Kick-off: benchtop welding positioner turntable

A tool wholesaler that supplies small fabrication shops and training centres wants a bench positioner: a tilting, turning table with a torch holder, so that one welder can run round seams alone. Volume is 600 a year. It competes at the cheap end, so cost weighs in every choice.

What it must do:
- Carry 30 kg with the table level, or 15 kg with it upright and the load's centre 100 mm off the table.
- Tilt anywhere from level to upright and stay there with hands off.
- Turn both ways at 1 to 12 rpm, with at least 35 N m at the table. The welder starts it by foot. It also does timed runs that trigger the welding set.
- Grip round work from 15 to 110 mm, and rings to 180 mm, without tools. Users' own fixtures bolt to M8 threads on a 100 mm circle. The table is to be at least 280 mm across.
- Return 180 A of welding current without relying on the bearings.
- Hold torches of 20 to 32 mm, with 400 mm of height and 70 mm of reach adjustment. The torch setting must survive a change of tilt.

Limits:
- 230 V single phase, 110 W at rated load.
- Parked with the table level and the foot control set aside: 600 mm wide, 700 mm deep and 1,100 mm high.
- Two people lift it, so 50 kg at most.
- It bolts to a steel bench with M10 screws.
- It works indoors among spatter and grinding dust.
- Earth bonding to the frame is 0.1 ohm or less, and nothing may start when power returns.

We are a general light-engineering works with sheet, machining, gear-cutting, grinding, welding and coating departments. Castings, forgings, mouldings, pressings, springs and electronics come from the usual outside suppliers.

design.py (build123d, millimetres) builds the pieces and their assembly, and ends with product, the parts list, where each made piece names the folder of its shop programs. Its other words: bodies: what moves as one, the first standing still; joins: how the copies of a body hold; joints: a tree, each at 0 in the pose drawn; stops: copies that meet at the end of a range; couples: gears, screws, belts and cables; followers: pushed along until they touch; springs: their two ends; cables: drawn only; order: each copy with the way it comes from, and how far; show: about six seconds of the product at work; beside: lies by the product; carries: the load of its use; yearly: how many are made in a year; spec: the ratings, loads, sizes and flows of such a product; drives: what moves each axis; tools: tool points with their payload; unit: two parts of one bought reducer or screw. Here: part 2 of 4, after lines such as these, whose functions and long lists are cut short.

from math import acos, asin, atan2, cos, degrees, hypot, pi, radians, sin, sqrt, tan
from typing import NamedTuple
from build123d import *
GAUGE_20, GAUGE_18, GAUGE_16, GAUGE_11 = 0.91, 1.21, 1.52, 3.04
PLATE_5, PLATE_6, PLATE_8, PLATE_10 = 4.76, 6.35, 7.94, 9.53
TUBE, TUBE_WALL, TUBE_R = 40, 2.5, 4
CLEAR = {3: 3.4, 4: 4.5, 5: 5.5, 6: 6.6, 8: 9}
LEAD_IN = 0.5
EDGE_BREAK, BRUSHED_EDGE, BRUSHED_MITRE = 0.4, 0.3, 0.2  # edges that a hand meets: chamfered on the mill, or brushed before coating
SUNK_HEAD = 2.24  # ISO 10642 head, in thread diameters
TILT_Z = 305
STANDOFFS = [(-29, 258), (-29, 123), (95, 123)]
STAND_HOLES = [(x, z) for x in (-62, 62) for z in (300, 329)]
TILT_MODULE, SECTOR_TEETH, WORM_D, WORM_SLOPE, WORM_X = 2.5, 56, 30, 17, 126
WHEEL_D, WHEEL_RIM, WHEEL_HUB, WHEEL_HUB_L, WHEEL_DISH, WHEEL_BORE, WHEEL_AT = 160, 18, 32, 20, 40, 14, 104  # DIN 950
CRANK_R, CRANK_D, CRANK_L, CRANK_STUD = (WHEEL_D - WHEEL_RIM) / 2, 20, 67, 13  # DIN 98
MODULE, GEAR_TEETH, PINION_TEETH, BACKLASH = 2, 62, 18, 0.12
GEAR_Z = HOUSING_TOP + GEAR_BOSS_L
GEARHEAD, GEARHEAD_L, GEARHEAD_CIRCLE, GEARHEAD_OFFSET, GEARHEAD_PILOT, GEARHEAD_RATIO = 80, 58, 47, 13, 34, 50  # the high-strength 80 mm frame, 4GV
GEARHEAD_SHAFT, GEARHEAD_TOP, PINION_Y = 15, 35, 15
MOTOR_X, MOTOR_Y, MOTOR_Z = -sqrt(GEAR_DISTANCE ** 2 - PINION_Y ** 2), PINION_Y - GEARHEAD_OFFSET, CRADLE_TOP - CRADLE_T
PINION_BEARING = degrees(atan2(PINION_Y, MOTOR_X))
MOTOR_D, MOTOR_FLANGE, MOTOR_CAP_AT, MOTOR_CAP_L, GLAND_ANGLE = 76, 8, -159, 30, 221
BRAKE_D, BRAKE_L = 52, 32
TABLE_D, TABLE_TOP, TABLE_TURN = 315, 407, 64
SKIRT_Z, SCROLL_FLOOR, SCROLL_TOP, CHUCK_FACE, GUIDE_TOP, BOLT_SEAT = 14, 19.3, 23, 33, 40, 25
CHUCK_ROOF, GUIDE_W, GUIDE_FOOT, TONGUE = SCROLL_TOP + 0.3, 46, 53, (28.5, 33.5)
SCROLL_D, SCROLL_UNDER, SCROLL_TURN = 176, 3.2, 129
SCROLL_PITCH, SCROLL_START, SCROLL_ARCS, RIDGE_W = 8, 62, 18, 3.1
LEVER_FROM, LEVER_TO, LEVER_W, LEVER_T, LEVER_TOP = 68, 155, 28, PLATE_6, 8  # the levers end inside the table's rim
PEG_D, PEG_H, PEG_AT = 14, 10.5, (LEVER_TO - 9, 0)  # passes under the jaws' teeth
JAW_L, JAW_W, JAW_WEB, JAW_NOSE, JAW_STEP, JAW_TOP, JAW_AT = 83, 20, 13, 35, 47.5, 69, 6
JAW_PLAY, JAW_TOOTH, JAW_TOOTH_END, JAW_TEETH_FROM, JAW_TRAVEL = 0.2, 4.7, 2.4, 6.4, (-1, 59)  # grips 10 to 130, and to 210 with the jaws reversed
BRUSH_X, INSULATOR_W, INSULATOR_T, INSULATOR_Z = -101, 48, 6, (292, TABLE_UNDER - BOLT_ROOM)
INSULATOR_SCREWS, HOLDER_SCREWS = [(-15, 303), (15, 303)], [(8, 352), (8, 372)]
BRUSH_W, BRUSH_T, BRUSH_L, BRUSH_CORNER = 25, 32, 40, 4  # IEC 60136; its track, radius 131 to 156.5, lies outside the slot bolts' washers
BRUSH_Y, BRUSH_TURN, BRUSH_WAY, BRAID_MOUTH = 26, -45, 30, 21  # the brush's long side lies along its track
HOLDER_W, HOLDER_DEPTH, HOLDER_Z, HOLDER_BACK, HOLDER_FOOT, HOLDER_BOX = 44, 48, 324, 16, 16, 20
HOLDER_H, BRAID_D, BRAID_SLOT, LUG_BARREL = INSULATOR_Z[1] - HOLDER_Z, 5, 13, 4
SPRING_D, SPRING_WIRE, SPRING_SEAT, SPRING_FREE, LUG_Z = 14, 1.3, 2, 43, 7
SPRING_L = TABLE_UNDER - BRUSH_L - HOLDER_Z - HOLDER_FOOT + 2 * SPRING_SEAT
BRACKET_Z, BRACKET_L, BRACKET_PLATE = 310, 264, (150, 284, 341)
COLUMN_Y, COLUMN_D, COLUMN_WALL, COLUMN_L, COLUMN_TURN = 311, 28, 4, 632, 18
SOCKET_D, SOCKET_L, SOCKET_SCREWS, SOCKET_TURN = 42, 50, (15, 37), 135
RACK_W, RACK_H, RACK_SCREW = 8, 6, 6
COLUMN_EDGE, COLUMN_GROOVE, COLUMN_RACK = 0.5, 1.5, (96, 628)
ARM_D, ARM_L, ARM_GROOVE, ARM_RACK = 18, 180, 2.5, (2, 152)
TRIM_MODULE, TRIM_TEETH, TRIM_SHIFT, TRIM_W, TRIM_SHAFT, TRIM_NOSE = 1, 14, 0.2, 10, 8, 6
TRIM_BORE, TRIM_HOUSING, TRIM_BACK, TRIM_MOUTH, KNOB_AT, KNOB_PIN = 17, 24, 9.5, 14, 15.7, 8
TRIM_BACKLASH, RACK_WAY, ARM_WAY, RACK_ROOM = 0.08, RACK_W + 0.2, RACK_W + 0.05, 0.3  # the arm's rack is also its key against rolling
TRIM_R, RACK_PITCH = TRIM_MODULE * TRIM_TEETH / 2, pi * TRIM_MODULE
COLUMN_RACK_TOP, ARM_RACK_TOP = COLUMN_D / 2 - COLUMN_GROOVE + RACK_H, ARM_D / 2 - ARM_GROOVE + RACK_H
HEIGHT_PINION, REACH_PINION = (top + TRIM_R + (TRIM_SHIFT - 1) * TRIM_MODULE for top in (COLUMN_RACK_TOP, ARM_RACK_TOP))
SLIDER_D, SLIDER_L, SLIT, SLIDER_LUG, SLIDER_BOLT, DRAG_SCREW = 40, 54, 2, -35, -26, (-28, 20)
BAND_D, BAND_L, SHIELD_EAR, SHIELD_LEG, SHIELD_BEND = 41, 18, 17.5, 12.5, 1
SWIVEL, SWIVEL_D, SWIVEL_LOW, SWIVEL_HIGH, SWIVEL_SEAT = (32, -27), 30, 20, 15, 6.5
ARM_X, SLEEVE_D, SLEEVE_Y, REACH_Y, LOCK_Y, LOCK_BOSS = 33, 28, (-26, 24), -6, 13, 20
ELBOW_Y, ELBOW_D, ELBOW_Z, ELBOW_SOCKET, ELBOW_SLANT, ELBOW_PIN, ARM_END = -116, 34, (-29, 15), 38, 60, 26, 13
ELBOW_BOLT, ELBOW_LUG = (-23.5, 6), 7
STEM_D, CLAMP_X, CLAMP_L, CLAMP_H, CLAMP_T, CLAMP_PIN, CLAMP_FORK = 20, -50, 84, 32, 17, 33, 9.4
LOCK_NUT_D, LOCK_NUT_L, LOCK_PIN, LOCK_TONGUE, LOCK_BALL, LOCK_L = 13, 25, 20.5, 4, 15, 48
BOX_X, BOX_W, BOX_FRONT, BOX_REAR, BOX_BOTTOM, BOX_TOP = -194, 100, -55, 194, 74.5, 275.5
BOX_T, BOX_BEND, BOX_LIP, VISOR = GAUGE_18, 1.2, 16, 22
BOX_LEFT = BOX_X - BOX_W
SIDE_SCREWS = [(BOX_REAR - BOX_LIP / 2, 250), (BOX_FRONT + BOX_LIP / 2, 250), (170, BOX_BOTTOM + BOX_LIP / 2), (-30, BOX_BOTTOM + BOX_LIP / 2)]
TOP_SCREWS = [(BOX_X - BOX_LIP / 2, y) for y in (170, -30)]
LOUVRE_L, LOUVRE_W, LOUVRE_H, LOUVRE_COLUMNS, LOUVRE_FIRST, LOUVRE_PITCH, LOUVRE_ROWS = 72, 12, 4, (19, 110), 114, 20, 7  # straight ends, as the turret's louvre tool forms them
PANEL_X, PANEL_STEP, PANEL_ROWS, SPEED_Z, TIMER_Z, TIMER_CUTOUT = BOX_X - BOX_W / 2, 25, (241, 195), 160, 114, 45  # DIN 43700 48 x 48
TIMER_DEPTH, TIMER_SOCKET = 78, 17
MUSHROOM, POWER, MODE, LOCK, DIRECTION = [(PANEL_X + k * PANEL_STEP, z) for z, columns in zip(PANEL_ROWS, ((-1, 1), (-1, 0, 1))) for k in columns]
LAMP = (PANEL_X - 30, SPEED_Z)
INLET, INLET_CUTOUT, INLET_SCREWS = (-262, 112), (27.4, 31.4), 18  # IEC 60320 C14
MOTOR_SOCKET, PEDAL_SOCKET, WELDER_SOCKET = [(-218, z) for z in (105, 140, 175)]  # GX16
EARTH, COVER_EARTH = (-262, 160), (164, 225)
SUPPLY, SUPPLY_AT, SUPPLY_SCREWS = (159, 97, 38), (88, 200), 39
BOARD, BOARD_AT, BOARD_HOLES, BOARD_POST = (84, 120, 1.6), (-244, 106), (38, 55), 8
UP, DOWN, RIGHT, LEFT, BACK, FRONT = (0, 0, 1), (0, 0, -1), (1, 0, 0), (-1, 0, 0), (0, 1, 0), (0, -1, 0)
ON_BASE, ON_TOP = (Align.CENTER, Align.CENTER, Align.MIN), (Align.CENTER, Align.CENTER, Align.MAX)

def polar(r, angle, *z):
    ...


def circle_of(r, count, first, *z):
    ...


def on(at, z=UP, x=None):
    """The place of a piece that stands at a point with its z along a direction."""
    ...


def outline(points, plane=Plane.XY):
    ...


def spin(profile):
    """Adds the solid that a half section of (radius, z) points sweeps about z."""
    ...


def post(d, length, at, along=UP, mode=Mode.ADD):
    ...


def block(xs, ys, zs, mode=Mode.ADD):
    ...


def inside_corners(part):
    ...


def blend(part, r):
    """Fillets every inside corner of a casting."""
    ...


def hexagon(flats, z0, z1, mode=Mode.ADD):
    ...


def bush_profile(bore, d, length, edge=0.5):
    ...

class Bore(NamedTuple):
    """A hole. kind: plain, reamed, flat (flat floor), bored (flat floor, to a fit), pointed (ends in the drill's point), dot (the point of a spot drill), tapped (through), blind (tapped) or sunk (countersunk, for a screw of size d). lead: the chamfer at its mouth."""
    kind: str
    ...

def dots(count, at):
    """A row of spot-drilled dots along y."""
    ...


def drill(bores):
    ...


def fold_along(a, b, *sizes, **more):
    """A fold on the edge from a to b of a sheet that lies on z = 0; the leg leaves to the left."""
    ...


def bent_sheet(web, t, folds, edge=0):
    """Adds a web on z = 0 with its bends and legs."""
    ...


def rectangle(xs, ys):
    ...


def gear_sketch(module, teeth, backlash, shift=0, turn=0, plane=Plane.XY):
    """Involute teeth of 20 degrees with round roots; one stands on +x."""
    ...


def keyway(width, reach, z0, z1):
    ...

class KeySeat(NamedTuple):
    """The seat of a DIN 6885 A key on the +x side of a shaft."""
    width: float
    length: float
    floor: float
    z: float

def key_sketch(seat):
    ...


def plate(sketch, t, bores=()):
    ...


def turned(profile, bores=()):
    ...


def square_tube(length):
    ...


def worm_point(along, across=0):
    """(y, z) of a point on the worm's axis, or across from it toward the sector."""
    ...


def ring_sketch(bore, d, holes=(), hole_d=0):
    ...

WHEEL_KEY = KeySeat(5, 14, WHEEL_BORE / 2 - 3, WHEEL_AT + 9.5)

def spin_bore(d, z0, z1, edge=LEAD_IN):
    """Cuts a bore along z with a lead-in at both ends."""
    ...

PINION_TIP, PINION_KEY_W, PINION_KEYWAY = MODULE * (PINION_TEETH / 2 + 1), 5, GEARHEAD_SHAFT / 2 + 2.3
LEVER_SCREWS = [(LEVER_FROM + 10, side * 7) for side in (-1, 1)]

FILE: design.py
LEVER_BORES = [Bore("sunk", 5, LEVER_T, (*at, 0), UP) for at in [*LEVER_SCREWS, PEG_AT]]


def make_chuck_lever():
    with BuildSketch() as sketch:
        with Locations((LEVER_FROM, 0)):
            Rectangle(LEVER_TO - LEVER_FROM, LEVER_W, align=(Align.MIN, Align.CENTER))
        fillet(sketch.vertices().group_by(Axis.X)[-1], 11)
        fillet(sketch.vertices().group_by(Axis.X)[0], 4.5)
    return plate(sketch.sketch, LEVER_T, LEVER_BORES)


PEG_PROFILE = [(0, 0), (PEG_D / 2, 0), (PEG_D / 2, PEG_H - 1), (PEG_D / 2 - 1, PEG_H), (0, PEG_H)]
PEG_BORES = [Bore("blind", 5, 7, (0, 0, 0), UP)]


def make_lever_peg():
    return turned(PEG_PROFILE, PEG_BORES)


JAW_BORES = [Bore("blind", 6, 8, (x, 0, JAW_STEP)) for x in (50, 72)]
JAW_FOOT, JAW_BEVEL, JAW_LAND = SCROLL_FLOOR + 0.5, 5.2, 3


def jaw_teeth(k):
    """Where the teeth of jaw k stand, from its tip: the jaws differ by a third of the pitch."""
    first = (SCROLL_START + SCROLL_PITCH * (0.5 + (120 * k - SCROLL_TURN) / 360) - JAW_AT - JAW_TEETH_FROM) % SCROLL_PITCH + JAW_TEETH_FROM
    return [first + n * SCROLL_PITCH for n in range(10) if first + n * SCROLL_PITCH < JAW_L - 3]


def jaw_dots(k):
    return dots(k + 1, (sum(bore.at[0] for bore in JAW_BORES) / 2, 0, JAW_STEP))


def tooth_sketch(k):
    """Lens-shaped teeth fit every turn of the scroll, either way round."""
    w = JAW_W / 2
    with BuildSketch(Plane.XY.offset(JAW_FOOT)) as sketch:
        for x in jaw_teeth(k):
            with BuildLine():
                for side in (-1, 1):
                    ThreePointArc((x + side * JAW_TOOTH_END / 2, -w), (x + side * JAW_TOOTH / 2, 0), (x + side * JAW_TOOTH_END / 2, w))
                    Line((x - JAW_TOOTH_END / 2, side * w), (x + JAW_TOOTH_END / 2, side * w))
            make_face()
    return sketch.sketch


JAW_PLAN = [(0, -JAW_LAND / 2), (JAW_BEVEL, -JAW_W / 2), (JAW_L, -JAW_W / 2), (JAW_L, JAW_W / 2), (JAW_BEVEL, JAW_W / 2), (0, JAW_LAND / 2)]
JAW_GROOVE = (TONGUE[0] - JAW_PLAY / 2, TONGUE[1] + JAW_PLAY / 2)


def jaw(k):
    with BuildPart() as part:
        extrude(outline(JAW_PLAN, Plane.XY.offset(CHUCK_ROOF)), JAW_TOP - CHUCK_ROOF, dir=UP)
        block((JAW_NOSE, JAW_L), (-JAW_W, JAW_W), (JAW_STEP, JAW_TOP), Mode.SUBTRACT)
        for side in (-1, 1):
            block((0, JAW_L), (side * JAW_WEB / 2, side * JAW_W), JAW_GROOVE, Mode.SUBTRACT)
        extrude(tooth_sketch(k), CHUCK_ROOF - JAW_FOOT, dir=UP)
        drill(JAW_BORES + jaw_dots(k))
    return part.part


def make_first_jaw():
    return jaw(0)


def make_second_jaw():
    return jaw(1)


def make_third_jaw():
    return jaw(2)


# ================================================================ welding return
INSULATOR_BORES = [Bore("plain", CLEAR[5], INSULATOR_T, (x, z, INSULATOR_T)) for x, z in INSULATOR_SCREWS + HOLDER_SCREWS]


def make_brush_insulator():
    with BuildSketch() as sketch:
        with Locations((0, sum(INSULATOR_Z) / 2)):
            RectangleRounded(INSULATOR_W, INSULATOR_Z[1] - INSULATOR_Z[0], 1.5)
    return plate(sketch.sketch, INSULATOR_T, INSULATOR_BORES)


HOLDER_BORES = ([Bore("flat", SPRING_D + 0.5, SPRING_SEAT, (0, BRUSH_Y, HOLDER_FOOT)), Bore("blind", 8, 12, (0, HOLDER_DEPTH, LUG_Z), FRONT)]
                + [Bore("blind", 5, 11, (x, 0, z - HOLDER_Z), BACK) for x, z in HOLDER_SCREWS])
BRUSH_AXIS = Pos(0, BRUSH_Y) * Rot(Z=BRUSH_TURN)


def brush_way():
    with BuildSketch(Plane.XY.offset(HOLDER_H)) as sketch:
        with Locations(BRUSH_AXIS):
            RectangleRounded(BRUSH_W + 0.3, BRUSH_T + 0.3, 4.5)
    return sketch.sketch


def make_brush_holder():
    """The slot in the box lets the braids in from above, and follow the brush as it wears."""
    with BuildPart() as part:
        block((-HOLDER_W / 2, HOLDER_W / 2), (0, HOLDER_DEPTH), (0, HOLDER_H))
        block((-HOLDER_W, HOLDER_W), (HOLDER_BACK, HOLDER_DEPTH), (HOLDER_FOOT, HOLDER_H - HOLDER_BOX), Mode.SUBTRACT)
        extrude(brush_way(), -BRUSH_WAY, mode=Mode.SUBTRACT)
        with Locations(BRUSH_AXIS):
            block((-BRAID_SLOT / 2, BRAID_SLOT / 2), (0, BRAID_MOUTH), (HOLDER_H - HOLDER_BOX, HOLDER_H), Mode.SUBTRACT)
            block((-BRUSH_W / 2, BRUSH_W / 2), (BRAID_MOUTH, BRUSH_T), (HOLDER_H - HOLDER_BOX, HOLDER_H), Mode.SUBTRACT)
        drill(HOLDER_BORES)
    return part.part


def make_brush_spring():
    return plate(ring_sketch(SPRING_D - 2 * SPRING_WIRE, SPRING_D), SPRING_L)


# ================================================================ torch stand
def make_bracket_plate():
    width, low, high = BRACKET_PLATE
    with BuildSketch() as sketch:
        with Locations((0, (low + high) / 2)):
            RectangleRounded(width, high - low, 4)
        with Locations(*STAND_HOLES, (0, BRACKET_Z)):  # the middle hole vents the tube
            Circle(CLEAR[8] / 2, mode=Mode.SUBTRACT)
    return plate(sketch.sketch, PLATE_8)


def make_bracket_tube():
    return square_tube(BRACKET_L)


def make_bracket_cap():
    with BuildSketch() as sketch:
        RectangleRounded(TUBE - 1, TUBE - 1, TUBE_R)
    return plate(sketch.sketch, GAUGE_16)


SOCKET_PROFILE = bush_profile(COLUMN_D + 0.2, SOCKET_D, SOCKET_L, 1)
SOCKET_BORES = [Bore("tapped", 8, (SOCKET_D - COLUMN_D) / 2 + 1, (SOCKET_D / 2, 0, z), LEFT) for z in SOCKET_SCREWS]


def make_column_socket():
    return turned(SOCKET_PROFILE, SOCKET_BORES)


def rack_screws(span):
    return (span[0] + RACK_SCREW, span[1] - RACK_SCREW)


def groove_sketch(span, floor):
    with BuildSketch(Plane.XY.offset(floor)) as sketch:
        with Locations((sum(span) / 2, 0)):
            RectangleRounded(span[1] - span[0] + 2 * RACK_W, RACK_W + 0.1, 3.5)
    return sketch.sketch


COLUMN_BORES = [Bore("tapped", 3, COLUMN_WALL - COLUMN_GROOVE + 0.3, (x, 0, COLUMN_D / 2 - COLUMN_GROOVE)) for x in rack_screws(COLUMN_RACK)]
ARM_PIN = ARM_L - ELBOW_PIN + ARM_END
ARM_BORES = [Bore("blind", 3, 6, (x, 0, ARM_D / 2 - ARM_GROOVE)) for x in rack_screws(ARM_RACK)] + [Bore("reamed", 4, ARM_D, (ARM_PIN, ARM_D / 2, 0), FRONT)]


def make_column():
    with BuildPart() as part:
        post(COLUMN_D, COLUMN_L, (0, 0, 0), RIGHT)
        post(COLUMN_D - 2 * COLUMN_WALL, COLUMN_L, (0, 0, 0), RIGHT, Mode.SUBTRACT)
        chamfer(part.faces().sort_by(Axis.X)[-1].edges(), COLUMN_EDGE)
        extrude(groove_sketch(COLUMN_RACK, COLUMN_D / 2 - COLUMN_GROOVE), RACK_H, mode=Mode.SUBTRACT)
        drill(COLUMN_BORES)
    return part.part


def make_torch_arm():
    with BuildPart() as part:
        post(ARM_D, ARM_L, (0, 0, 0), RIGHT)
        extrude(groove_sketch(ARM_RACK, ARM_D / 2 - ARM_GROOVE), RACK_H, mode=Mode.SUBTRACT)
        drill(ARM_BORES)
    return part.part


def rack_gaps(span):
    first = span[0] + 2 * RACK_SCREW + RACK_PITCH / 2
    return [first + k * RACK_PITCH for k in range(int((span[1] - span[0] - 4 * RACK_SCREW) / RACK_PITCH))]


def rack_bores(span):
    return [Bore("plain", CLEAR[3], RACK_H, (x, 0, RACK_H)) for x in rack_screws(span)]


def rack(span):
    """The heads of its two screws end the slide's travel."""
    mouth, floor = ((RACK_PITCH / 2 + TRIM_BACKLASH) / 2 + depth * TRIM_MODULE * tan(radians(20)) for depth in (1, -1.25))
    root = RACK_H - 2.25 * TRIM_MODULE
    teeth = [point for x in rack_gaps(span) for point in ((x - mouth, RACK_H), (x - floor, root), (x + floor, root), (x + mouth, RACK_H))]
    with BuildPart() as part:
        extrude(outline([(span[0], 0), (span[0], RACK_H), *teeth, (span[1], RACK_H), (span[1], 0)], Plane.XZ), RACK_W / 2, both=True)
        drill(rack_bores(span))
    return part.part


def make_column_rack():
    return rack(COLUMN_RACK)


def make_arm_rack():
    return rack(ARM_RACK)


def trim_seat(mouth, along):
    """The pinion's room and the bearing of its nose."""
    return [Bore("bored", TRIM_BORE, TRIM_MOUTH + TRIM_W / 2 + 0.3, mouth, along, 0.4), Bore("reamed", TRIM_NOSE, TRIM_MOUTH + TRIM_BACK, mouth, along)]


SLIDER_BORE, SLIDER_LUG_W, SLIDER_BOSS, NUT_SEAT = COLUMN_D + 0.1, 6, (-13, 12), -7.8
SLIDER_BORES = ([Bore("plain", 8.4, SWIVEL_LOW, (*SWIVEL, 0)), Bore("plain", CLEAR[6], SLIDER_BOSS[1] - NUT_SEAT, (SLIDER_BOLT, SLIDER_BOSS[1], 0), FRONT)]
                + trim_seat((HEIGHT_PINION, TRIM_MOUTH, 0), FRONT)
                + [bore for side in (-1, 1) for bore in (Bore("plain", CLEAR[3], SLIDER_LUG_W - 0.5, (DRAG_SCREW[0], -SLIDER_LUG_W, side * DRAG_SCREW[1]), BACK),
                                                         Bore("tapped", 3, SLIDER_LUG_W - 0.5, (DRAG_SCREW[0], SLIDER_LUG_W, side * DRAG_SCREW[1]), FRONT))])


def nut_pocket():
    return outline(circle_of(10.3 / sqrt(3), 6, 30), Plane((SLIDER_BOLT, NUT_SEAT, 0), RIGHT, FRONT))


def slider_casting():
    with BuildPart() as part:
        with BuildSketch() as plan:
            Circle(SLIDER_D / 2)
            with Locations((COLUMN_RACK_TOP - 6, 0)):
                RectangleRounded(20, 16, 3)
            with Locations((SLIDER_LUG / 2, 0)):
                RectangleRounded(-SLIDER_LUG, 2 * SLIDER_LUG_W, 1.5)
        extrude(plan.sketch, SLIDER_L / 2, both=True)
        blend(part, 1)
        spin([(0, -BAND_L / 2 - 1), (SLIDER_D / 2, -BAND_L / 2 - 1), (BAND_D / 2, -BAND_L / 2), (BAND_D / 2, BAND_L / 2), (SLIDER_D / 2, BAND_L / 2 + 1), (0, BAND_L / 2 + 1)])
        post(TRIM_HOUSING, TRIM_MOUTH + TRIM_BACK, (HEIGHT_PINION, TRIM_MOUTH, 0), FRONT)
        post(17, SLIDER_BOSS[1] - SLIDER_BOSS[0], (SLIDER_BOLT, SLIDER_BOSS[1], 0), FRONT)
        post(SWIVEL_D, SWIVEL_LOW, (*SWIVEL, 0), DOWN)
        extrude(outline([(0, -14), (SWIVEL[0], -14), SWIVEL, (SWIVEL[0] - 8, SWIVEL[1] - 9)]), SWIVEL_LOW - 3, dir=DOWN)
    return part.part


def make_slider():
    with BuildPart() as part:
        add(slider_casting())
        extrude(nut_pocket(), 10, dir=FRONT, mode=Mode.SUBTRACT)
        spin_bore(SLIDER_BORE, -SLIDER_L / 2, SLIDER_L / 2)
        keyway(RACK_WAY, COLUMN_RACK_TOP + RACK_ROOM, -SLIDER_L / 2, SLIDER_L / 2)
        block((SLIDER_LUG, 0), (-SLIT / 2, SLIT / 2), (-SLIDER_L, SLIDER_L), Mode.SUBTRACT)
        drill(SLIDER_BORES)
    return part.part


# The lug's shield lies on its long edge, with x along the column and its two ears standing up.
SHIELD_EDGE = SLIDER_LUG_W - SLIT / 2 - SHIELD_BEND
SHIELD_BORES = [Bore("plain", CLEAR[3], GAUGE_20, (side * DRAG_SCREW[1], SHIELD_EDGE + SHIELD_BEND, GAUGE_20 + DRAG_SCREW[0] - SLIDER_LUG), BACK) for side in (-1, 1)]


def shield_folds():
    return [fold_along((x, SHIELD_EDGE), (x + SHIELD_EAR, SHIELD_EDGE), SHIELD_LEG, GAUGE_20, SHIELD_BEND, corner=(2, 2)) for x in (-SLIDER_L / 2, SLIDER_L / 2 - SHIELD_EAR)]


def make_lug_shield():
    with BuildPart() as part:
        bent_sheet(rectangle((-SLIDER_L / 2, SLIDER_L / 2), (0, SHIELD_EDGE)), GAUGE_20, shield_folds())
        drill(SHIELD_BORES)
    return part.part


CARRIER_BORES = ([Bore("reamed", ARM_D + 0.1, SLEEVE_Y[1] - SLEEVE_Y[0], (ARM_X, SLEEVE_Y[0], 0), BACK, 0.5), Bore("flat", 17, SWIVEL_HIGH - SWIVEL_SEAT, (0, 0, SWIVEL_HIGH)),
                  Bore("tapped", 8, SWIVEL_SEAT, (0, 0, 0), UP), Bore("tapped", 6, LOCK_BOSS - ARM_D / 2 + 1, (ARM_X, LOCK_Y, -LOCK_BOSS), UP)]
                 + trim_seat((ARM_X + REACH_PINION, REACH_Y, TRIM_MOUTH), DOWN))


def carrier_casting():
    with BuildPart() as part:
        post(SWIVEL_D, SWIVEL_HIGH, (0, 0, 0))
        block((0, ARM_X), (-10, 10), (0, 11))
        post(SLEEVE_D, SLEEVE_Y[1] - SLEEVE_Y[0], (ARM_X, SLEEVE_Y[1], 0), FRONT)
        with BuildSketch(Plane.XZ.offset(-SLEEVE_Y[1])):
            with Locations((ARM_X + ARM_RACK_TOP - 4, 0)):
                RectangleRounded(17, 15, 3)
        extrude(amount=SLEEVE_Y[1] - SLEEVE_Y[0])
        post(TRIM_HOUSING, TRIM_MOUTH + TRIM_BACK, (ARM_X + REACH_PINION, REACH_Y, TRIM_MOUTH), DOWN)
        post(13, LOCK_BOSS, (ARM_X, LOCK_Y, 0), DOWN)
        blend(part, 1)
    return part.part


def make_arm_carrier():
    with BuildPart() as part:
        add(carrier_casting())
        drill(CARRIER_BORES)
        block((ARM_X, ARM_X + ARM_RACK_TOP + RACK_ROOM), SLEEVE_Y, (-ARM_WAY / 2, ARM_WAY / 2), Mode.SUBTRACT)
    return part.part


TRIM_TIP, TRIM_END = TRIM_R + TRIM_MODULE * (1 + TRIM_SHIFT), KNOB_AT + 14
TRIM_PROFILE = [(0, -TRIM_BACK), (TRIM_NOSE / 2 - 0.5, -TRIM_BACK), (TRIM_NOSE / 2 - 0.03, 0.5 - TRIM_BACK), (TRIM_NOSE / 2 - 0.03, -TRIM_W / 2), (TRIM_TIP, -TRIM_W / 2), (TRIM_TIP, TRIM_W / 2),
                (TRIM_SHAFT / 2 - 0.03, TRIM_W / 2), (TRIM_SHAFT / 2 - 0.03, TRIM_END - 0.5), (TRIM_SHAFT / 2 - 0.5, TRIM_END), (0, TRIM_END)]
TRIM_BORES = [Bore("reamed", 3, TRIM_SHAFT, (TRIM_SHAFT / 2, 0, KNOB_AT + KNOB_PIN), LEFT)]


def make_trim_pinion():
    with BuildPart() as part:
        spin([(min(r, TRIM_SHAFT / 2), z) for r, z in TRIM_PROFILE if (r, z) != (TRIM_TIP, TRIM_W / 2)])
        extrude(gear_sketch(TRIM_MODULE, TRIM_TEETH, TRIM_BACKLASH, TRIM_SHIFT), TRIM_W / 2, both=True)
        drill(TRIM_BORES)
    return part.part


TRIM_BUSH = [(TRIM_SHAFT / 2, TRIM_W / 2 + 0.3), (TRIM_BORE / 2 - 0.4, TRIM_W / 2 + 0.3), (TRIM_BORE / 2 + 0.025, TRIM_W / 2 + 1.1), (TRIM_BORE / 2 + 0.025, TRIM_MOUTH), (9.5, TRIM_MOUTH),
             (9.5, KNOB_AT - 0.2), (TRIM_SHAFT / 2, KNOB_AT - 0.2)]


def make_trim_bush():
    return turned(TRIM_BUSH)


KNOB_STEM = 16
KNOB_BORES = [Bore("pointed", TRIM_SHAFT, 15, (0, 0, 0), UP), Bore("reamed", 3, KNOB_STEM, (KNOB_STEM / 2, 0, KNOB_PIN), LEFT)]
HEIGHT_KNOB, REACH_KNOB = (56, 38, 13), (41, 24, 12)  # diameter, stem, thickness
KNOB_BEVEL, KNOB_CROWN = 2, 2


def knob_casting(d, stem, t):
    r, hub, brow = d / 2, KNOB_STEM / 2, (d / 2 - KNOB_BEVEL, stem + t - KNOB_CROWN)
    with BuildPart() as part:
        with BuildSketch(Plane.XZ):
            with BuildLine():
                Polyline((0, stem + t), (0, 0), (hub, 0), (hub, stem + 3), (hub + 3, stem + t - 6), (r - 6, stem + t - 6), (r - 4.5, stem), (r, stem), (r, brow[1] - KNOB_BEVEL), brow)
                TangentArc((0, stem + t), brow, tangent=(1, 0))
            make_face()
        revolve(axis=Axis.Z)
        blend(part, 0.8)
        for at in circle_of(r + 6.8, 10, 18, stem):
            post(16, t, at, mode=Mode.SUBTRACT)
    return part.part


def knob(sizes):
    with BuildPart() as part:
        add(knob_casting(*sizes))
        drill(KNOB_BORES)
    return part.part


def make_height_knob():
    return knob(HEIGHT_KNOB)


def make_reach_knob():
    return knob(REACH_KNOB)


LOCK_NUT_PROFILE = [(0, 0), (LOCK_NUT_D / 2, 0), (LOCK_NUT_D / 2, LOCK_NUT_L - 1), (LOCK_NUT_D / 2 - 1, LOCK_NUT_L), (0, LOCK_NUT_L)]
LOCK_NUT_BORES = [Bore("blind", 8, 10.5, (0, 0, 0), UP), Bore("reamed", 3, LOCK_NUT_D, (0, LOCK_NUT_D / 2, LOCK_PIN), FRONT)]
LOCK_FORK, LOCK_SLOT = LOCK_PIN - 5.5, LOCK_TONGUE + 0.2


def make_lock_nut():
    with BuildPart() as part:
        spin(LOCK_NUT_PROFILE)
        block((-LOCK_NUT_D, LOCK_NUT_D), (-LOCK_SLOT / 2, LOCK_SLOT / 2), (LOCK_FORK, LOCK_NUT_L), Mode.SUBTRACT)
        drill(LOCK_NUT_BORES)
    return part.part


LOCK_SHANK, LOCK_HEEL, LOCK_SHOULDER = 9, 3.2, 7.5
LOCK_LEVER_BORES = [Bore("plain", 3.2, LOCK_TONGUE, (0, LOCK_TONGUE / 2, 0), FRONT)]
LOCK_LEVER_PROFILE = [(0, -LOCK_HEEL), (LOCK_SHANK / 2 - 1.2, -LOCK_HEEL), (LOCK_SHANK / 2, 1.2 - LOCK_HEEL), (LOCK_SHANK / 2, LOCK_L), (0, LOCK_L)]


def make_lock_lever():
    with BuildPart() as part:
        spin(LOCK_LEVER_PROFILE)
        with Locations((0, 0, LOCK_L)):
            Sphere(LOCK_BALL / 2)
        for side in (-1, 1):
            block((-LOCK_SHANK, LOCK_SHANK), (side * LOCK_TONGUE / 2, side * LOCK_SHANK), (-LOCK_HEEL, LOCK_SHOULDER), Mode.SUBTRACT)
        drill(LOCK_LEVER_BORES)
    return part.part


# The elbow stands on the stem's axis with its slit toward -x.
ELBOW_BORES = [Bore("reamed", STEM_D, ELBOW_Z[1] - ELBOW_Z[0], (0, 0, ELBOW_Z[0]), UP, 0.5),
               Bore("bored", ARM_D + 0.1, ELBOW_SOCKET - ARM_END, polar(ELBOW_SOCKET, ELBOW_SLANT, 0), polar(-1, ELBOW_SLANT, 0), 0.5),
               Bore("reamed", 4, SLEEVE_D, tuple(Vector(polar(ELBOW_PIN, ELBOW_SLANT)) + polar(SLEEVE_D / 2, ELBOW_SLANT + 90)), polar(-1, ELBOW_SLANT + 90, 0)),
               Bore("plain", CLEAR[5], ELBOW_LUG - 0.5, (ELBOW_BOLT[0], ELBOW_LUG, ELBOW_BOLT[1]), FRONT),
               Bore("tapped", 5, ELBOW_LUG - 0.5, (ELBOW_BOLT[0], -ELBOW_LUG, ELBOW_BOLT[1]), BACK)]

ELBOW_LUG_END = ELBOW_BOLT[0] - 6.5


def elbow_casting():
    with BuildPart() as part:
        post(ELBOW_D, ELBOW_Z[1] - ELBOW_Z[0], (0, 0, ELBOW_Z[0]))
        post(SLEEVE_D, ELBOW_SOCKET, (0, 0, 0), polar(1, ELBOW_SLANT, 0))
        with BuildSketch(Plane.XZ):
            with Locations((ELBOW_LUG_END / 2, ELBOW_BOLT[1])):
                RectangleRounded(-ELBOW_LUG_END, 2 * (ELBOW_Z[1] - ELBOW_BOLT[1]), 3)
        extrude(amount=ELBOW_LUG, both=True)
        blend(part, 1.5)
    return part.part


def make_elbow():
    with BuildPart() as part:
        add(elbow_casting())
        drill(ELBOW_BORES)
        block((ELBOW_LUG_END, 0), (-SLIT / 2, SLIT / 2), ELBOW_Z, Mode.SUBTRACT)
    return part.part


STEM_SHOULDER, STEM_END, STEM_COLLAR, STEM_RUNS = ARM_X + ELBOW_Z[0] - CLAMP_X - 0.1, ARM_X + ELBOW_Z[1] - CLAMP_X + 0.2, 30, STEM_D - 0.06
STEM_SOCKET = 20
STEM_FOOT, STEM_PIN = STEM_SHOULDER - STEM_SOCKET, STEM_SOCKET / 2
STEM_L = STEM_END - STEM_FOOT
CLAMP_BORES = [Bore("reamed", 8, CLAMP_H, (CLAMP_T / 2, CLAMP_PIN, CLAMP_H / 2), lead=0.4)]
COLLAR_BORES = [Bore("bored", STEM_D, STEM_SOCKET, (STEM_SHOULDER, 0, 0), LEFT, LEAD_IN), Bore("reamed", 4, STEM_COLLAR, (STEM_FOOT + STEM_PIN, 0, STEM_COLLAR / 2))]
STEM_PROFILE = [(0, 0), (STEM_RUNS / 2 - LEAD_IN, 0), (STEM_RUNS / 2, LEAD_IN), (STEM_RUNS / 2, STEM_L - LEAD_IN), (STEM_RUNS / 2 - LEAD_IN, STEM_L), (0, STEM_L)]
STEM_BORES = [Bore("blind", 8, 14, (0, 0, STEM_L)), Bore("reamed", 4, STEM_D, (STEM_D / 2, 0, STEM_PIN), LEFT)]
FORK_ROOT, CLAMP_BACK, VEE_DEPTH, VEE_W = CLAMP_PIN - 10, CLAMP_T + 4, 10, 14


def clamp_casting(collar_end=0):
    """A vee jaw with its face on x = 0 and a fork at each end."""
    half = [(VEE_DEPTH, 0), (0, VEE_W), (0, CLAMP_L / 2), (CLAMP_T - 1.5, CLAMP_L / 2), (CLAMP_T, CLAMP_L / 2 - 1.5), (CLAMP_T, FORK_ROOT), (CLAMP_BACK, FORK_ROOT - 4)]
    with BuildPart() as part:
        extrude(outline(half + [(x, -y) for x, y in half[:0:-1]]), CLAMP_H / 2, both=True)
        blend(part, 2)
        for side in (-1, 1):
            block((0, CLAMP_L), (side * FORK_ROOT, side * CLAMP_L), (-CLAMP_FORK / 2, CLAMP_FORK / 2), Mode.SUBTRACT)
        if collar_end:
            post(STEM_COLLAR, collar_end - CLAMP_T, (CLAMP_T, 0, 0), RIGHT)
            fillet(inside_corners(part).filter_by(GeomType.CIRCLE), 0.8)
    return part.part


def make_torch_clamp():
    with BuildPart() as part:
        add(clamp_casting(STEM_SHOULDER))
        drill(CLAMP_BORES + COLLAR_BORES)
    return part.part


def make_clamp_stem():
    return turned(STEM_PROFILE, STEM_BORES)


def make_torch_clamp_cap():
    with BuildPart() as part:
        add(clamp_casting())
        drill(CLAMP_BORES)
    return part.part


# ================================================================ control box
BOX_ZONE = BOX_T + BOX_BEND
CHASSIS = Plane((BOX_X, 0, 0), FRONT, LEFT)
COVER = Plane((BOX_LEFT - BOX_T, 0, 0), BACK, RIGHT)
BOARD_POSTS = [(BOARD_AT[0] + i * BOARD_HOLES[0], BOARD_AT[1] + j * BOARD_HOLES[1]) for i in (-1, 1) for j in (-1, 1)]
SUPPLY_HOLES = [(SUPPLY_AT[0] + side * SUPPLY_SCREWS, SUPPLY_AT[1]) for side in (-1, 1)]
INLET_HOLES = [(INLET[0] + side * INLET_SCREWS, INLET[1]) for side in (-1, 1)]


def chassis_folds():
    """In the order of bending: two lips, two tabs, the top lip, floor, front and rear."""
    x0, x1, y0, y1 = -BOX_REAR + BOX_ZONE, -BOX_FRONT - BOX_ZONE, BOX_BOTTOM + BOX_ZONE, BOX_TOP - BOX_ZONE
    wall, lip, gap = BOX_W - 2 * BOX_ZONE, BOX_LIP - BOX_ZONE, 1.5
    outer, inner = (gap + BOX_ZONE,) * 2, (gap + BOX_BEND - 0.5,) * 2
    top = fold_along((x0 + gap, y1), (x1 - gap, y1), lip, BOX_T, BOX_BEND, inner)
    front = fold_along((x1, y1 - gap), (x1, y0 + gap), wall, BOX_T, BOX_BEND, outer)
    floor = fold_along((x1 - gap, y0), (x0 + gap, y0), wall, BOX_T, BOX_BEND, inner)
    rear = fold_along((x0, y0 + gap), (x0, y1 - gap), wall, BOX_T, BOX_BEND, outer)
    short = BOX_LIP - BOX_ZONE - gap + 1
    return [front.lip(0, front.length - short, lip), rear.lip(short, rear.length, lip), *[floor.lip(x1 - gap + y - 9, x1 - gap + y + 9, lip) for y, _ in SIDE_SCREWS[2:]], top, floor, front, rear]


def chassis_holes():
    """(diameter, point on the outer face, way in), in the machine's frame."""
    return ([(CLEAR[8], (BOX_X, y, z), LEFT) for y, z in STANDOFFS] + [(CLEAR[3], (BOX_X, y, z), LEFT) for y, z in SUPPLY_HOLES]
            + [(12.2, (x, BOX_FRONT, z), BACK) for x, z in (LAMP, POWER, MODE, LOCK, DIRECTION)] + [(16.2, (MUSHROOM[0], BOX_FRONT, MUSHROOM[1]), BACK), (9.2, (PANEL_X, BOX_FRONT, SPEED_Z), BACK)]
            + [(16.2, (x, BOX_REAR, z), FRONT) for x, z in (MOTOR_SOCKET, PEDAL_SOCKET, WELDER_SOCKET)] + [(CLEAR[3], (x, BOX_REAR, z), FRONT) for x, z in INLET_HOLES]
            + [(4, (EARTH[0], BOX_REAR, EARTH[1]), FRONT)] + [(4.2, (x, y, BOX_BOTTOM), UP) for x, y in BOARD_POSTS]
            + [(5.4, (BOX_LEFT, y, z), RIGHT) for y, z in SIDE_SCREWS] + [(5.4, (x, y, BOX_TOP), DOWN) for x, y in TOP_SCREWS])


def bores_in(plane, holes):
    return [Bore("plain", d, BOX_T, tuple(plane.to_local_coords(Vector(at))), tuple(plane.to_local_coords(plane.origin + way))) for d, at, way in holes]


def make_box_chassis(edge=BRUSHED_EDGE):
    with BuildPart() as part:
        bent_sheet(rectangle((-BOX_REAR + BOX_ZONE, -BOX_FRONT - BOX_ZONE), (BOX_BOTTOM + BOX_ZONE, BOX_TOP - BOX_ZONE)), BOX_T, chassis_folds(), edge)
        if edge:
            floor_end = part.edges().filter_by(Axis.X).filter_by_position(Axis.Z, BOX_W - BOX_ZONE - 0.01, BOX_W - BOX_ZONE + 0.01).filter_by_position(Axis.Y, 0, BOX_BOTTOM + BOX_ZONE)
            chamfer([rim for rim in floor_end if rim.length > 2 * BOX_LIP], edge)  # between its two tabs
        drill(bores_in(CHASSIS, chassis_holes()))
        for y, (x, z), (w, h) in ((BOX_FRONT, (PANEL_X, TIMER_Z), (TIMER_CUTOUT + 0.2,) * 2), (BOX_REAR, INLET, INLET_CUTOUT)):
            with Locations((-y, z, BOX_X - x)):
                Box(4 * BOX_T, h, w, mode=Mode.SUBTRACT)
    return part.part


COVER_EDGE, COVER_REAR = BOX_TOP - BOX_BEND, BOX_REAR + 1
COVER_SIDE = [(BOX_FRONT - 2, BOX_BOTTOM), (COVER_REAR, BOX_BOTTOM), (COVER_REAR, COVER_EDGE), (BOX_FRONT - VISOR, COVER_EDGE)]
COVER_HOLES = [(CLEAR[4], (BOX_LEFT - BOX_T, y, z), RIGHT) for y, z in SIDE_SCREWS] + [(CLEAR[4], (x, y, BOX_TOP + BOX_T), DOWN) for x, y in TOP_SCREWS]
LOUVRES = [(y, LOUVRE_FIRST + k * LOUVRE_PITCH) for y in LOUVRE_COLUMNS for k in range(LOUVRE_ROWS)]


def cover_folds():
    return [fold_along(COVER_SIDE[3], COVER_SIDE[2], BOX_W - BOX_BEND, BOX_T, BOX_BEND)]


def louvre_hood(edge=0):
    """Open along its lower side; it falls to the sheet on the other three."""
    l, w = LOUVRE_L / 2, LOUVRE_W / 2
    with BuildPart() as part:
        extrude(outline([(-w, 0), (w, 0), (-w, -LOUVRE_H)], Plane.YZ), l, both=True)
        extrude(outline([(-l, 0), (l, 0), (l - LOUVRE_H, -LOUVRE_H), (LOUVRE_H - l, -LOUVRE_H)], Plane.XZ), w, both=True, mode=Mode.INTERSECT)
        if edge:
            chamfer(part.faces().sort_by(Axis.Y)[0].edges().sort_by(Axis.Z)[:-1], edge)
    return part.part


def make_box_cover(edge=BRUSHED_EDGE):
    hood, hollow = louvre_hood(edge), louvre_hood()
    with BuildPart() as part:
        bent_sheet(outline(COVER_SIDE), BOX_T, cover_folds(), edge)
        with Locations(*[(x, y, 0) for x, y in LOUVRES]):
            add(hood)
        with Locations(*[(x, y, BOX_T) for x, y in LOUVRES]):
            add(hollow, mode=Mode.SUBTRACT)
        if edge:
            sill = extrude(outline([(0, 0), (0, edge), (-edge, 0)], Plane.YZ), LOUVRE_L / 2 - 2 * BOX_T, both=True, mode=Mode.PRIVATE)
            with Locations(*[(x, y - LOUVRE_W / 2) for x, y in LOUVRES]):
                add(sill, mode=Mode.SUBTRACT)
        drill(bores_in(COVER, COVER_HOLES))
    return part.part


def make_control_board():
    with BuildSketch() as sketch:
        Rectangle(*BOARD[:2])
        with GridLocations(2 * BOARD_HOLES[0], 2 * BOARD_HOLES[1], 2, 2):
            Circle(1.6, mode=Mode.SUBTRACT)
    return plate(sketch.sketch, BOARD[2])


# ================================================================ standard parts
KEY_SIZE = {3: 2.5, 4: 3, 5: 4, 6: 5, 8: 6}
NUT = {3: (5.5, 2.4), 4: (7, 3.2), 5: (8, 4.7), 6: (10, 5.2), 8: (13, 6.8)}
WASHER = {4: (4.3, 9, 0.8), 5: (5.3, 10, 1), 8: (8.4, 16, 1.6)}


def shank(d, length):
    tip = min(0.12 * d, 0.6)
    return [(0, -length), (d / 2 - tip, -length), (d / 2, tip - length), (d / 2, 0)]


def socket_screw(profile, key, top, depth):
    with BuildPart() as part:
        spin(profile)
        hexagon(key, top - depth, top, Mode.SUBTRACT)
    return part.part


def cap_screw(d, length):
    head = {3: 5.5, 4: 7, 5: 8.5, 6: 10, 8: 13}[d] / 2
    return socket_screw([*shank(d, length), (head, 0), (head, 0.9 * d), (0.9 * head, d), (0, d)], KEY_SIZE[d], d, 0.55 * d)


def button_screw(d, length):
    return socket_screw([*shank(d, length), (0.95 * d, 0), (0.95 * d, 0.08 * d), (0.86 * d, 0.22 * d), (0.38 * d, 0.55 * d), (0, 0.55 * d)], {8: 5}[d], 0.55 * d, 0.35 * d)


def sunk_screw(d, length):
    return socket_screw([*shank(d, length)[:3], (d / 2, -0.62 * d), (SUNK_HEAD * d / 2, 0), (0, 0)], {3: 2, 5: 3}[d], 0, 0.4 * d)


def set_screw(d, length):
    return socket_screw([*shank(d, length), (0, 0)], d / 2, 0, 0.39 * length)


def pan_screw(d, length):
    head, h = {3: (2.8, 2.4), 4: (4, 3.1)}[d]
    with BuildPart() as part:
        spin([*shank(d, length), (head, 0), (head, 0.45 * h), (0.6 * head, h), (0, h)])
        for angle in (0, 90):
            with Locations((0, 0, h)):
                Box(d, 0.2 * d, 0.5 * h, rotation=(0, 0, angle), align=ON_TOP, mode=Mode.SUBTRACT)
    return part.part


def nut(d, flats=None, h=None):
    flats, h = (flats, h) if flats else NUT[d]
    corner, edge = flats / sqrt(3) + 0.01, min(0.12 * h, 0.8)
    with BuildPart() as part:
        hexagon(flats, 0, h)
        revolve(outline([(d / 2, 0), (flats / 2 - 0.05, 0), (corner, edge), (corner, h - edge), (flats / 2 - 0.05, h), (d / 2, h)], Plane.XZ), Axis.Z, mode=Mode.INTERSECT)
    return part.part


def ring(bore, d, h):
    return plate(ring_sketch(bore, d), h)


def wings(d):
    half = [(0.6 * d, 0.4 * d), (0.95 * d, 0.45 * d), (2.5 * d, 2.3 * d), (1.7 * d, 2.6 * d), (0.6 * d, 1.25 * d)]
    spin([(0, 0), (d, 0), (0.8 * d, 1.3 * d), (0, 1.3 * d)])
    for side in (-1, 1):
        extrude(outline([(side * x, z) for x, z in half], Plane.XZ), 0.2 * d, both=True)


def wing_nut(d):
    with BuildPart() as part:
        wings(d)
        post(d, 3 * d, (0, 0, 0), mode=Mode.SUBTRACT)
    return part.part


def wing_screw(d, length):
    with BuildPart() as part:
        wings(d)
        spin([*shank(d, length), (0, 0)])
    return part.part


def eye_bolt(length):
    """DIN 444 M8, with its shank toward -x."""
    with BuildPart() as part:
        Cylinder(9, 9)
        post(8, length, (0, 0, 0), LEFT)
        Cylinder(4.05, 9, mode=Mode.SUBTRACT)
    return part.part


def spring_pin(d, length):
    """ISO 8752, as fitted; free, it is 0.3 to 0.8 larger than its hole."""
    r, bore, edge = d / 2, 0.3 * d, 0.1 * d
    with BuildPart() as part:
        spin([(bore, 0), (r - edge, 0), (r, 2 * edge), (r, length - 2 * edge), (r - edge, length), (bore, length)])
        block((0, d), (-0.1, 0.1), (0, length), Mode.SUBTRACT)
    return part.part


def parallel_key(seat, height):
    with BuildPart() as part:
        extrude(key_sketch(seat), height)
    return part.part


def flanged_bush(bore, d, length, flange, t):
    return turned([(bore / 2, -length), (d / 2 - 0.5, -length), (d / 2 + 0.02, 0.8 - length), (d / 2 + 0.02, 0), (flange / 2, 0), (flange / 2, t), (bore / 2 + 0.4, t), (bore / 2, t - 0.4)])


def handwheel():
    """DIN 950: dished, with three oval spokes."""
    hub, rim = Vector(WHEEL_HUB / 2 - 5, 0, WHEEL_HUB_L / 2), Vector(CRANK_R, 0, WHEEL_DISH - WHEEL_RIM / 2)
    with BuildPart() as part:
        with Locations((0, 0, rim.Z)):
            Torus(CRANK_R, WHEEL_RIM / 2, rotation=(0, 0, 60))
        post(WHEEL_HUB, WHEEL_HUB_L, (0, 0, 0))
        post(WHEEL_RIM + 2, WHEEL_RIM, (CRANK_R, 0, WHEEL_DISH), DOWN)
        for angle in (0, 120, 240):
            with BuildSketch(Plane(hub.rotate(Axis.Z, angle), polar(1, angle + 90, 0), (rim - hub).rotate(Axis.Z, angle))):
                Ellipse(8, 5)
            extrude(amount=(rim - hub).length)
        drill([Bore("reamed", WHEEL_BORE, WHEEL_HUB_L, (0, 0, WHEEL_HUB_L)), Bore("tapped", 8, WHEEL_RIM, (CRANK_R, 0, WHEEL_DISH))])
        keyway(WHEEL_KEY.width, WHEEL_BORE / 2 + 2.3, 0, WHEEL_HUB_L)
    return part.part


CRANK_COLLAR, CRANK_AXLE = 4, 8


def crank_pin():
    with BuildPart() as part:
        spin([*shank(8, CRANK_STUD), (CRANK_AXLE / 2 - 0.05, CRANK_COLLAR), (CRANK_AXLE / 2 - 0.05, CRANK_L - 6), (5.5, CRANK_L - 6), (5.5, CRANK_L - 2), (0, CRANK_L - 2)])
        hexagon(13, 0, CRANK_COLLAR)
    return part.part


def crank_handle():
    foot = CRANK_COLLAR + 0.2
    with BuildPart() as part:
        with BuildSketch(Plane.XZ):
            with BuildLine():
                Polyline((7, CRANK_L), (5.7, CRANK_L), (5.7, CRANK_L - 6.2), (CRANK_AXLE / 2, CRANK_L - 6.2), (CRANK_AXLE / 2, foot), (6.5, foot))
                Spline((6.5, foot), (6, 16), (CRANK_D / 2, CRANK_L - 18), (7, CRANK_L))
            make_face()
        revolve(axis=Axis.Z)
    return part.part


def lock_nut_km5():
    with BuildPart() as part:
        spin([(12.5, 0), (16, 0), (19, 1.7), (19, 9), (12.5, 9)])
        with PolarLocations(19, 4):
            Box(4, 5, 20, mode=Mode.SUBTRACT)
    return part.part


# ================================================================ bought units
MOTOR_END = MOTOR_CAP_AT - MOTOR_CAP_L
PINION_KEY = KeySeat(PINION_KEY_W, 25, GEARHEAD_SHAFT / 2 - 3, GEARHEAD_TOP - 16)
MOTOR_LEVEL, CAP_D = MOTOR_CAP_AT - MOTOR_CAP_L / 2, MOTOR_D + 1


def gearhead_case():
    with BuildPart() as part:
        with BuildSketch():
            RectangleRounded(GEARHEAD, GEARHEAD, 6)
        extrude(amount=-GEARHEAD_L)
        post(GEARHEAD_PILOT - 0.04, 4, (0, GEARHEAD_OFFSET, 0))
        post(70, GEARHEAD_L - 18, (0, 0, -18), DOWN, Mode.SUBTRACT)
        post(GEARHEAD_SHAFT + 0.05, 30, (0, GEARHEAD_OFFSET, 4), DOWN, Mode.SUBTRACT)
        drill([Bore("plain", 5, 15, at, along) for z, along in ((0, DOWN), (-GEARHEAD_L, UP)) for at in circle_of(GEARHEAD_CIRCLE, 4, 45, z)])
    return part.part


def gearhead_shaft():
    r = GEARHEAD_SHAFT / 2 - 0.01
    with BuildPart() as part:
        spin([(0, -34), (17, -34), (17, -18.2), (r, -18.2), (r, GEARHEAD_TOP - 0.6), (r - 0.6, GEARHEAD_TOP), (0, GEARHEAD_TOP)])
        extrude(key_sketch(PINION_KEY), PINION_KEY.width, mode=Mode.SUBTRACT)
    return part.part


def motor_barrel():
    """The flange, the steel tube and its magnets."""
    with BuildPart() as part:
        with BuildSketch(Plane.XY.offset(-GEARHEAD_L)):
            RectangleRounded(GEARHEAD, GEARHEAD, 6)
        extrude(amount=-MOTOR_FLANGE)
        post(69.95, 2, (0, 0, -GEARHEAD_L))
        post(MOTOR_D, -MOTOR_CAP_AT - GEARHEAD_L, (0, 0, MOTOR_CAP_AT))
        post(54, -MOTOR_CAP_AT - GEARHEAD_L - 12, (0, 0, MOTOR_CAP_AT), mode=Mode.SUBTRACT)
        post(10.1, -MOTOR_CAP_AT, (0, 0, 0), DOWN, Mode.SUBTRACT)
        drill([Bore("plain", CLEAR[5], MOTOR_FLANGE, at) for at in circle_of(GEARHEAD_CIRCLE, 4, 45, -GEARHEAD_L)])
    return part.part


def motor_armature():
    return turned([(0, MOTOR_END - BRAKE_L + 4), (4, MOTOR_END - BRAKE_L + 4), (4, MOTOR_END + 3), (5, MOTOR_END + 3), (5, MOTOR_END + 8.2), (12, MOTOR_END + 8.2), (12, MOTOR_CAP_AT), (22, MOTOR_CAP_AT + 6), (26, MOTOR_CAP_AT + 14), (26, -90), (22, -80),
                   (9, -76), (9, -GEARHEAD_L - 12.2), (5, -GEARHEAD_L - 12.2), (5, -50), (4.01, -50), (4.01, -36), (0, -36)])


def motor_end_cap():
    r = CAP_D / 2
    with BuildPart() as part:
        spin([(4.5, MOTOR_END), (r - 2, MOTOR_END), (r, MOTOR_END + 2), (r, MOTOR_CAP_AT), (30, MOTOR_CAP_AT), (30, MOTOR_END + 8), (5.05, MOTOR_END + 8), (5.05, MOTOR_END + 2.5), (4.5, MOTOR_END + 2.5)])
        for y in (-r + 2, r - 2):
            post(14, 6, (0, y, MOTOR_END), mode=Mode.SUBTRACT)
        for d, angle in ((16, 0), (16, 180), (14, GLAND_ANGLE)):
            post(d, 5, polar(r - 3, angle, MOTOR_LEVEL), polar(1, angle, 0), Mode.SUBTRACT)
    return part.part


def motor_brake():
    """Spring-applied, on the rear end of the armature's shaft."""
    r, end = BRAKE_D / 2, MOTOR_END - BRAKE_L
    return turned([(0, end), (r - 1, end), (r, end + 1), (r, MOTOR_END), (4.5, MOTOR_END), (4.5, end + 3), (0, end + 3)])


def brush_cap():
    with BuildPart() as part:
        post(15.9, 5.5, (0, 0, 0))
        block((-8, 8), (-0.8, 0.8), (4, 6), Mode.SUBTRACT)
    return part.part


def motor_gland():
    with BuildPart() as part:
        post(13.9, 3, (0, 0, 0))
        hexagon(16, 3, 6)
        post(12, 9, (0, 0, 0))
        hexagon(14, 9, 15)
        post(7.2, 10, (0, 0, 15), DOWN, Mode.SUBTRACT)
    return part.part


def oiler():
    with BuildPart() as part:
        spin([(0, -8), (3.6, -8), (4.01, -7), (4.01, 0), (0, 0)])
        hexagon(12, 0, 2)
        revolve(outline([(0, 1.6), (1.2, 1.2), (1.6, 2), (0, 2)], Plane.XZ), Axis.Z, mode=Mode.SUBTRACT)
    return part.part


def earth_brush():
    with BuildPart() as part:
        with BuildSketch() as plan:
            Rectangle(BRUSH_W, BRUSH_T)
            chamfer(plan.vertices(), BRUSH_CORNER)
        extrude(amount=BRUSH_L)
        post(SPRING_D + 0.5, SPRING_SEAT, (0, 0, 0), mode=Mode.SUBTRACT)
    return part.part


def earth_lug():
    with BuildPart() as part:
        block((-8, 12), (-7, 7), (0, 3))
        for side in (-1, 1):
            post(7.6, 9, (9, side * LUG_BARREL, 4), RIGHT)
        post(8.4, 3, (0, 0, 0), mode=Mode.SUBTRACT)
    return part.part


def toggle_switch():
    with BuildPart() as part:
        spin([(0, -4), (8, -4), (8, -BOX_T), (6, -BOX_T), (6, 8), (4, 8), (3, 6), (0, 6)])
        block((-8.5, 8.5), (-14, 14), (-21, -4))
        with Locations((0, 0, -21)):
            with GridLocations(9, 9, 2, 3):
                Box(4, 1, 5, align=ON_TOP)
        with Locations(Location((0, 0, 5), (10, 0, 0))):
            Cone(1.9, 2.5, 18, align=ON_BASE)
            with Locations((0, 0, 18)):
                Sphere(2.55)
    return part.part


def panel_bezel(d, h):
    with BuildPart() as part:
        spin([(0, -20), (6, -20), (6, 0), (d / 2, 0), (d / 2 - 0.7, h), (0, h)])
        with Locations((-3, 0, -20), (3, 0, -20)):
            Box(1, 3, 6, align=ON_TOP)
    return part.part


def panel_cap(d, h):
    return turned([(0, 0), (d / 2, 0), (d / 2, h - 1), (d / 2 - 1.5, h), (0, h)])


def mushroom_switch():
    """The barrel with its yellow disc."""
    with BuildPart() as part:
        spin([(0, -20), (8, -20), (8, 0), (19, 0), (19, 1.5), (8, 1.5), (8, 12), (0, 12)])
        with Locations((-3, 0, -20), (3, 0, -20)):
            Box(1, 3, 6, align=ON_TOP)
    return part.part


def mushroom_head():
    return turned([(0, 0), (13, 0), (15, 2), (15, 8), (11, 12), (0, 13)])


def lamp_bezel():
    with BuildPart() as part:
        add(panel_bezel(16, 5))
        post(11.96, 4, (0, 0, 1), mode=Mode.SUBTRACT)
    return part.part


def potentiometer():
    """Its tags hang down: seen from the knob, the anticlockwise end is on the left and the clockwise end on the right"""
    with BuildPart() as part:
        spin([(0, -14), (12, -14), (12, -BOX_T), (4.5, -BOX_T), (4.5, 6), (3.05, 6), (3.05, -8), (0, -8)])
        with Locations(*[(x, -9, -14) for x in (-5, 0, 5)]):
            Box(2.5, 1, 4, align=ON_TOP)
    return part.part


def speed_knob():
    with BuildPart() as part:
        spin([(8.5, 1), (14, 1), (14, 3.5), (12, 5), (10.5, 20), (9.5, 21), (0, 21), (0, 16), (3, 16), (3, 7), (8.5, 7)])
        for at in circle_of(14.6, 8, 0, 6):
            post(8, 16, at, mode=Mode.SUBTRACT)
        with Locations(lift(21, -22.5) * Pos(10, 0)):
            Box(3.6, 0.8, 1.6, mode=Mode.SUBTRACT)  # the index line
    return part.part


def timer_case():
    with BuildPart() as part:
        block((-24, 24), (-24, 24), (0, 7))
        block((-22.4, 22.4), (-22.4, 22.4), (-TIMER_DEPTH, 0))
        post(30, TIMER_SOCKET, (0, 0, -TIMER_DEPTH), DOWN)
    return part.part


def timer_display():
    with BuildPart() as part:
        block((-17, 17), (6, 20), (7, 8))
    return part.part


def timer_thumbwheels():
    with BuildPart() as part:
        block((-20, 20), (-21, 1), (7, 9))
        with Locations(*[(7.5 * i, y, 9) for i in range(-2, 3) for y in (-18, -2)]):
            Box(4, 3, 2.5, align=ON_BASE)
        with Locations(*[(7.5 * i, -10, 9) for i in range(-2, 3)]):
            Box(3.5, 6, 1, align=ON_TOP, mode=Mode.SUBTRACT)
    return part.part


def timer_cover():
    with BuildPart() as part:
        with BuildSketch():
            RectangleRounded(54, 54, 3)
        extrude(amount=15)
        block((-24, 24), (-24, 24), (0, 13), Mode.SUBTRACT)
    return part.part


def timer_clip():
    with BuildPart() as part:
        block((-26, 26), (-26, 26), (0, 10))
        block((-22.4, 22.4), (-22.4, 22.4), (0, 10), Mode.SUBTRACT)
    return part.part


def round_socket():
    return turned([(0, -13), (5, -13), (5, -9), (8, -9), (8, 0), (9.5, 0), (9.5, 2), (8, 2), (8, 10), (6.1, 10), (6.1, 2), (0, 2)])


def round_plug():
    return turned([(0, 2), (6, 2), (6, 10.2), (8, 10.2), (8, 3.5), (9.3, 3.5), (9.3, 14), (7.5, 14), (7.5, 30), (5.5, 36), (5.5, 42), (0, 42)])


def mains_inlet():
    with BuildPart() as part:
        with BuildSketch():
            RectangleRounded(2 * INLET_SCREWS + 9, 35, 6)
        extrude(amount=3)
        block((-13.5, 13.5), (-15.5, 15.5), (-20, 0))
        extrude(outline([(-12, -2), (12, -2), (12, 9), (7, 14), (-7, 14), (-12, 9)], Plane.XY.offset(3)), 16, dir=DOWN, mode=Mode.SUBTRACT)
        block((-11, 11), (-14, -5), (2, 3), Mode.SUBTRACT)
        with Locations((-7, 4, -25), (7, 4, -25), (0, 8, -25)):
            Box(2, 4, 24, align=ON_BASE)
        drill([Bore("plain", CLEAR[3], 3, (side * INLET_SCREWS, 0, 3)) for side in (-1, 1)])
    return part.part


SUPPLY_PITCH = 9.5


def power_supply():
    length, width, h = SUPPLY
    with BuildPart() as part:
        Box(length, width, h, align=ON_BASE)
        block((-length / 2, 15 - length / 2), (-width, width), (16, h), Mode.SUBTRACT)
        for k in range(-3, 4):
            post(6, 2, (7 - length / 2, k * SUPPLY_PITCH, 16))
        with Locations((8, 0, h)):
            with GridLocations(10, 28, 12, 3):
                Box(4, 22, 1, align=ON_TOP, mode=Mode.SUBTRACT)
        drill([Bore("plain", 3, 3.5, (side * SUPPLY_SCREWS, 0, 0), UP) for side in (-1, 1)])
    return part.part


PEDAL_PIVOT = (0, 28, 14)


def pedal_base():
    with BuildPart() as part:
        block((-30.8, 30.8), (-46, 50), (0, 9))
        block((-30.8, 30.8), (18, 50), (0, 18))
        post(4, 68, (-34, *PEDAL_PIVOT[1:]), RIGHT)
    return part.part


def pedal_treadle():
    with BuildPart() as part:
        extrude(outline([(-50, 10), (50, 6), (50, 23), (-50, 27)], Plane.YZ), 33, both=True)
        extrude(outline([(-48, 0), (52, 0), (52, 21), (-48, 25)], Plane.YZ), 31, both=True, mode=Mode.SUBTRACT)
        with Locations(*[(0, y, 25.6 - 0.04 * y) for y in range(-44, 14, 6)]):
            Box(60, 3, 2.4)
        post(4.2, 68, (-34, *PEDAL_PIVOT[1:]), RIGHT, Mode.SUBTRACT)
    return part.part


# ================================================================ places
def pivot(side, x):
    return on((side * x, 0, TILT_Z), (side, 0, 0), (0, side, 0))


def lift(z, turn=0):
    return Location((0, 0, z), (0, 0, turn))


def flipped(z, x=0, y=0):
    return on((x, y, z), DOWN, RIGHT)


def panel(x, z):
    return on((x, BOX_FRONT, z), FRONT, RIGHT)


def rear(x, z):
    return on((x, BOX_REAR, z), BACK, LEFT)


def mesh_turn(span, at):
    """How far a trim pinion is turned so that a tooth stands in the rack's nearest gap."""
    return degrees(min((x - at for x in rack_gaps(span)), key=abs) / TRIM_R)


def spot(place, at=(0, 0, 0)):
    return [round(v, 3) for v in (place * Pos(*at)).position]


def way(place, along):
    return [round(v, 6) for v in (place * Pos(*along)).position - place.position]


SIDES = (-1, 1)
WORM = on((WORM_X, *worm_point(0)), (0, *polar(1, WORM_SLOPE)), (0, *polar(1, WORM_SLOPE + 90)))
WHEEL = WORM * lift(WHEEL_AT)
CRANK = WHEEL * Pos(CRANK_R, 0, WHEEL_DISH)
MOTOR = Pos(MOTOR_X, MOTOR_Y, MOTOR_Z)
PINION_TURN = PINION_BEARING + 180 / PINION_TEETH + (PINION_BEARING - TABLE_TURN) * GEAR_TEETH / PINION_TEETH  # the set screw faces away from the gear
OUTPUT = MOTOR * Pos(0, GEARHEAD_OFFSET) * lift(0, PINION_TURN)
PINION = OUTPUT * lift(GEAR_Z - 1 - MOTOR_Z)
GLAND = MOTOR * on(polar(CAP_D / 2 - 3, GLAND_ANGLE, MOTOR_LEVEL), polar(1, GLAND_ANGLE, 0))
